We run and refurbish 200 mm wafer chambers that sputter titanium and titanium nitride.
We need a replaceable cover ring that surrounds the wafer, catches the metal that misses it and keeps that metal out of the chamber below.

1. Volume and price: 300 a year, at most EUR 1,200 each, ready to fit.
2. Maker: a general machine shop. Its lathe has no blade for grooving a face, and it has no grit blasting of its own.
3. Wafer: 200 mm, SEMI M1. Stay at least 3 mm clear of its edge. Cover everything from a 225 mm circle outwards past the shield.
4. Deposition ring: alumina, on the lifting pedestal, up to 250 °C. It has a flat land out to a square rim, 236.2 mm across and at least 3 mm thick. The pedestal is no wider for 20 mm below the land.
5. Lower shield: fixed, aluminium, up to 250 °C. Its upright band is 250 mm inside and 256 mm outside, concentric with the lift within 0.2 mm. The shield's floor is 25 mm below the band's top, on both sides.
6. Motion: the cover ring rests on the shield during wafer loading. The rising deposition ring must pick it up from wherever it lies and centre it within 1 mm. The land stops 4.5 mm above the band's top. The ring must then clear the shield by 0.5 mm, hot or cold, with no straight path for metal to the chamber below.
7. Room: 295 mm across, and 8 mm above the land including deposit.
8. Mass: 1 kg at most when new, for the lift.
9. Environment: 1e-8 mbar base pressure, argon and nitrogen plasma, ring up to 300 °C.
10. Deposit: carry 1 mm without flaking or sticking to the deposition ring. The target is 320 mm across, 50 mm above the land, with a collimator between.
11. Service: at least 10 cleanings in our contractor's caustic baths.

The designer's answer:

**Two supports and a loose ring**

The ring has two supports and is fixed to neither. During loading it lies on the shield, and during deposition it rides on the deposition ring. Its weight is the only force that returns it. At 795 g that is 0.795 × 9.81 = 7.8 N, so strength hardly matters. Heat, deposit and thin walls while cutting will settle the sizes.

The simplest layout is a flat washer lying on the band. The land stops 4.5 mm above the band, so a washer leaves an open slot there in process. One skirt outside the band closes the straight path, but leaves nothing to centre the ring. I take two skirts that straddle the band. The groove's roof rests on the band, and the inner skirt also carries the centring faces. Pins or tabs would centre it too, but they need a set direction and add edges that shed film. The ring stays round all over.

The seat lies 1.5 mm below the groove's roof, so the pedestal lifts the ring 4.5 + 1.5 = 6 mm off the band. The outer skirt hangs 22 mm below the roof and the inner one 18 mm, so they still overlap the band by 16 and 12 mm when raised. Lowered, the outer tip is 3 mm above the shield's floor.

**Finding the centre**

The groove runs from 246 to 261 mm across. That leaves 2 mm inside the band and 2.5 mm outside, where the hot aluminium grows towards the skirt. On the shield the ring can therefore stray 2 mm. Tolerances and the lift's 0.2 mm bring that to about 2.45 mm cold.

The register is a 237 mm bore round the 236.2 mm rim, with 0.4 mm of play a side. A rim at 250 °C grows about 0.2 mm on the radius, so it doesn't jam in a cold ring. Below the register a taper opens to 242 mm, which catches a rim (242 − 236.2)/2 = 2.9 mm off centre.

I weigh 45 degrees against 15 degrees from the axis. A simple wedge slides while friction stays below the cotangent of that angle: 1.0 at 45 degrees, 3.7 at 15. Bare metal on ceramic in vacuum can rub hard, and the ring also tips and drags on the band. I estimate a real limit near 0.8 for the 15 degree taper, still to be tested. It takes 2.5/tan 15° = 9.3 mm of height, which the inner skirt has.

The seat must be flat right out to the register, or a square rim rides up on the corner radius. An undercut 1.5 mm high and 0.5 mm deep takes that radius. The flat then runs from 232.6 to 237 mm across.

**Keeping the two rings from sticking**

Film must not bridge the seat and the land. The top plate therefore runs inwards as a 7 mm brim, 1.5 mm above the land, to a 218 mm bore. With the brim's lower edge rounded to 1 mm, the seat's edge sees out at about 13 degrees. A 4 mm brim would also cover the 225 mm circle while centred, but would open that view to 23 degrees.

The target's far edge stands at atan(50/276) = 10 degrees, so without the collimator the last 60 mm of its far side is still in view, at a grazing angle. Closing it would take a bore about 4 mm smaller, with the brim closer to the wafer. I leave it to the collimator. A lower gap would close it too, but the gap has to take the deposit: 1.5 mm less 0.25 mm for the thickest skin and 0.15 mm for tolerances leaves 1.1 mm.

The plate is 5 mm thick. With the gap, the skin and 1 mm of deposit, it reaches 1.5 + 5 + 0.25 + 1 = 7.75 mm above the land. A 6 mm plate would break the 8 mm limit.

Brittle nitride peels first from sharp edges. The outer shoulder has a 6 mm radius, the upper edge of the bore 2.5 mm and the skirt tips 1 mm. Inside the shoulder the groove's corner has a 1 mm radius, so the wall there never falls below the skirt's 2.5 mm.

**Metal and skin**

Stainless steel at these sizes weighs 795 × 8.0/4.51 = 1,410 g, too much for the lift. Aluminium is light and cheap, but caustic eats it. It also grows about 0.4% more than the film over 280 K, which helps flaking. Titanium grade 2 grows about as the film does and survives caustic.

A bare titanium face would hold a titanium deposit that caustic can't remove. So the exposed faces are blasted to Ra 4 to 6.3 µm and sprayed with aluminium, about 0.15 mm thick and Ra 13 to 23 µm. The rough skin keys the film and yields under it, and in caustic it dissolves and takes the deposit along. Seat, register, taper, inner skirt and groove are masked and stay bare, so that they slide cleanly.

**Cutting thin skirts in this shop**

At 300 a year forming dies don't pay, and welded skirts would risk crevices that trap gas. The ring is machined from one piece. With 2 mm of stock on each face, a rolled ring weighs about 3.0 kg, while a square of plate weighs about 10 kg. The price aim decides for the rolled ring, which is the only bought material. Spraying is a bought service.

1. Rough both sides on the lathe, then stress relieve in a vacuum furnace, before the last cuts.
2. Finish the top and bore while the skirts are still one solid wall.
3. Mill the groove with the ring located on a spigot in its bore, since the lathe can't cut it. The groove is 7.5 mm wide for a 6 mm cutter, and 22/6 = 3.7 diameters deep.
4. Turn taper, register, seat and brim last, in one pass, in full-wrap soft jaws at low pressure. Seat and register are then true to each other, at Ra 0.8 µm.
5. Mask, blast, spray, rinse, bake and bag.

The shop has no blasting, so the blast is written into the spraying order. Nobody here checks it in passing, so its roughness must be measured on the first ring.

To fit it, lower the pedestal, place the shield and the deposition ring, and lower the cover ring over the band, textured side up. Run the lift slowly and watch for rubbing, then fit the collimator and target.

**Check against the brief**

- Volume and price: 300 a year needs no dies, only soft jaws, a spigot and masks. Not costed, so EUR 1,200 isn't shown: quotes for the blank, machining, masking and spraying must be added up before release. The rolled blank, single piece and round shape serve the price.
- Wafer: met. About 8 mm clear when seated, about 6 mm at the worst stray before deposit and 5 mm with it, against 3 mm asked. Cover starts at 218 mm, or about 220 mm with play and heat, inside the 225 mm circle.
- Pick-up: to be tested, for friction and for reach when warm. Cold, a 2.9 mm catch faces 2.45 mm of stray. A warming band can add 0.25 mm of stray while a hot rim takes 0.2 mm off the catch, and then only the round tip is in reserve. If the ring sticks, the taper must be steeper; if the rim misses it, the outer skirt must sit closer to the band, which caps the stray.
- Centring within 1 mm: met once seated, at about 0.75 mm with a hot ring on a cold rim.
- Shield clearance of 0.5 mm: to be tested. The tightest place is inside the band, with the ring at 300 °C and the band cold: 2 − 0.3 for growth − 1.0 for play, tolerances and lift leaves about 0.7 mm on a hot deposition ring. On a cold one the play grows and only 0.5 mm is left, with nothing for the band's own tolerance. That tolerance must be had from the buyer, and the register's play cut by as much.
- No straight path to the chamber below: met, as the raised skirts still overlap the band by 16 and 12 mm and the seat closes on the land.
- Room: met, 266 mm across, or about 275 of 295 mm with deposit and stray, and 7.75 + 0.1 for tolerance = 7.85 of 8 mm high.
- Mass: met, about 0.8 kg of the 1 kg allowed.
- Vacuum, plasma and heat: no blind holes or joints, and both metals stand argon, nitrogen and 300 °C (aluminium melts at 660 °C). The porous skin holds moisture, so outgassing is to be tested after the bake, at 1e-8 mbar.
- Deposit: the gap takes 1 mm in all, on land and brim together, with only 0.1 mm to spare. If they gather more, the gap must grow and the plate get thinner to match. Flaking, the build-up at the gap's mouth and the film that reaches the seat's edge are to be tested.
- Ten cleanings: to be tested. Each one strips the skin, so the ring must be blasted and sprayed again. A ring whose seat is no longer flat within 0.1 mm is scrapped.

The fits rest on the chamber's own sizes, so I would gauge a deposition ring and a shield before the first batch.

design.py (build123d, millimetres) builds the pieces and their assembly, and ends with product, the parts list, where each made piece names the folder of its shop programs. Its other words: order: each copy with the way it comes from, and how far; part_of: the larger machine; yearly: how many are made in a year; spec: the ratings, loads, sizes and flows of such a product; tolerances: datums, sizes and fits that matter, by piece.

FILE: design.py
from math import radians, tan

from build123d import *


MATERIAL = "titanium grade 2"  # under a sprayed aluminium skin
BLAST_RA = [4, 6.3]  # micrometres; keys the skin to the titanium
SKIN_RA = [13, 23]  # micrometres; keys the deposit to the skin
OUTER_D = 266
BORE_D = 218  # stands clear of a 200 mm wafer (SEMI M1)
SHOULDER_R = 6
NOSE_R = 2.5
HEIGHT = 27
PLATE = 5  # top plate and brim
BRIM = 7  # overhang; the long, low gap under it shades the seat from the target
BRIM_GAP = 1.5  # over the deposition ring's land; takes the skin and 1 mm of deposit
BRIM_EDGE_R = 1  # under the nose; keeps the gap's mouth narrow
OUTER_SKIRT = 2.5  # wall
INNER_SKIRT = 2  # wall below the taper
INNER_SKIRT_LENGTH = 18
TIP_R = 1  # both skirts
GROOVE = 7.5  # takes the shield's 250 x 256 band: 2 clear inside, 2.5 outside, where it grows when hot
ROOT_R = 1  # corners of the groove
RIM_D = 236.2  # the alumina deposition ring's rim, 3 or more thick
RIM_PLAY = 0.4  # a side; a hot rim under a cold ring takes up half of it
REGISTER = 3  # depth of the bore round the rim, from the seat to the taper
RELIEF = 1.5  # width of the undercut that lets the seat run flat out to the register
RELIEF_ANGLE = 30
TAPER_ANGLE = 15  # leads the rim into the register
CORNER_R = 0.5  # in the undercut and under the brim
SEAT_EDGE_R = 0.3

# Radii, and heights above the outer skirt's tip
R_BORE = BORE_D / 2
R_STEP = R_BORE + BRIM
R_SEAT = RIM_D / 2 + RIM_PLAY
R_RELIEF = R_SEAT + RELIEF * tan(radians(RELIEF_ANGLE))
R_OUTER = OUTER_D / 2
R_GROOVE_OUT = R_OUTER - OUTER_SKIRT
R_GROOVE_IN = R_GROOVE_OUT - GROOVE
R_SKIRT = R_GROOVE_IN - INNER_SKIRT
Z_ROOF = HEIGHT - PLATE
Z_SEAT = Z_ROOF - BRIM_GAP
Z_RELIEF = Z_SEAT - RELIEF
Z_REGISTER = Z_SEAT - REGISTER
Z_TAPER = Z_REGISTER - (R_SKIRT - R_SEAT) / tan(radians(TAPER_ANGLE))
Z_TIP = Z_ROOF - INNER_SKIRT_LENGTH

# Points on the two datum faces
ON_SEAT = [(R_STEP + R_SEAT) / 2, 0, Z_SEAT]
ON_REGISTER = [R_SEAT, 0, (Z_RELIEF + Z_REGISTER) / 2]


def corners(sketch, *places):
    return [v for v in sketch.vertices() if Vector(v) in map(Vector, places)]


def make_cover_ring():
    with BuildPart() as ring:
        with BuildSketch(Plane.XZ) as section:
            # Top plate and brim
            with Locations((R_BORE, Z_ROOF)):
                Rectangle(R_OUTER - R_BORE, PLATE, align=Align.MIN)
            # Two round-tipped skirts that straddle the shield's band
            with Locations((R_GROOVE_OUT, 0)):
                Rectangle(OUTER_SKIRT, Z_ROOF, align=Align.MIN)
            with Locations((R_SKIRT + TIP_R, Z_TIP + TIP_R)):
                Rectangle(INNER_SKIRT, INNER_SKIRT_LENGTH - TIP_R, align=(Align.CENTER, Align.MIN))
                Circle(TIP_R)
            # Step wall, seat, undercut, register and centring taper
            Polygon((R_STEP, Z_ROOF), (R_STEP, Z_SEAT), (R_RELIEF, Z_SEAT), (R_SEAT, Z_RELIEF),
                    (R_SEAT, Z_REGISTER), (R_SKIRT, Z_TAPER), (R_SKIRT, Z_ROOF), align=None)
            fillet(corners(section, (R_OUTER, HEIGHT)), SHOULDER_R)
            fillet(corners(section, (R_BORE, HEIGHT)), NOSE_R)
            fillet(corners(section, (R_BORE, Z_ROOF)), BRIM_EDGE_R)
            fillet(corners(section, (R_GROOVE_OUT, 0), (R_OUTER, 0)), TIP_R)
            fillet(corners(section, (R_GROOVE_IN, Z_ROOF), (R_GROOVE_OUT, Z_ROOF)), ROOT_R)
            fillet(corners(section, (R_STEP, Z_ROOF), (R_RELIEF, Z_SEAT)), CORNER_R)
            fillet(corners(section, (R_STEP, Z_SEAT)), SEAT_EDGE_R)
        revolve(axis=Axis.Z)
    return ring.part


if __name__ == "__main__":
    assembly = Compound(children=[
        Location((0, 0, 0)) * make_cover_ring(),  # Cover ring-1
    ])

product = {
    "name": "PVD chamber cover ring",
    "yearly": 300,
    # The chamber's pedestal lifts the whole ring about 6 mm off the shield; no joint is listed
    "part_of": "200 mm titanium and titanium nitride sputtering chamber",
    # Seat, register, taper, inner skirt and groove stay bare titanium; one finish is named
    "pieces": {"Cover ring": {"folder": "cover_ring", "material": MATERIAL,
                              "finish": "matte white sprayed aluminium"}},
    "order": [{"put": ["Cover ring-1"]}],
    "spec": {
        "size": [OUTER_D, OUTER_D, HEIGHT], "grams": 795, "wafer": 200,
        "vacuum": ["Cover ring-1"], "mbar": 1e-8, "bake_c": 250, "range_c": [20, 300], "celsius": [20, 300],
        "wetted": ["Cover ring-1"], "meets": ["Ar plasma", "N2 plasma", "sputtered Ti and TiN"],
        # Both mates have the chamber's own sizes and follow no standard
        "mates": [["Cover ring-1", "deposition ring land", [0, 0, Z_SEAT], [0, 0, -1]],
                  ["Cover ring-1", "lower shield band", [0, 0, Z_ROOF], [0, 0, -1]]],
    },
    "tolerances": {"Cover ring": {
        "general": "ISO 2768-mK",
        "datums": [ON_SEAT, ON_REGISTER],
        "features": [{"at": ON_SEAT, "place": 0.05, "ra": 0.8},
                     {"at": ON_REGISTER, "size": "H9", "ra": 0.8},
                     {"at": [R_BORE + BRIM / 2, 0, Z_ROOF], "place": 0.1},  # one plane with the groove's roof
                     {"at": [R_SKIRT, 0, HEIGHT], "place": 0.2, "ra": max(BLAST_RA)},
                     {"at": [R_GROOVE_IN, 0, Z_TAPER], "size": "h11", "position": 0.2},
                     {"at": [R_GROOVE_OUT, 0, Z_TAPER], "size": "H11", "position": 0.2}],
    }},
}
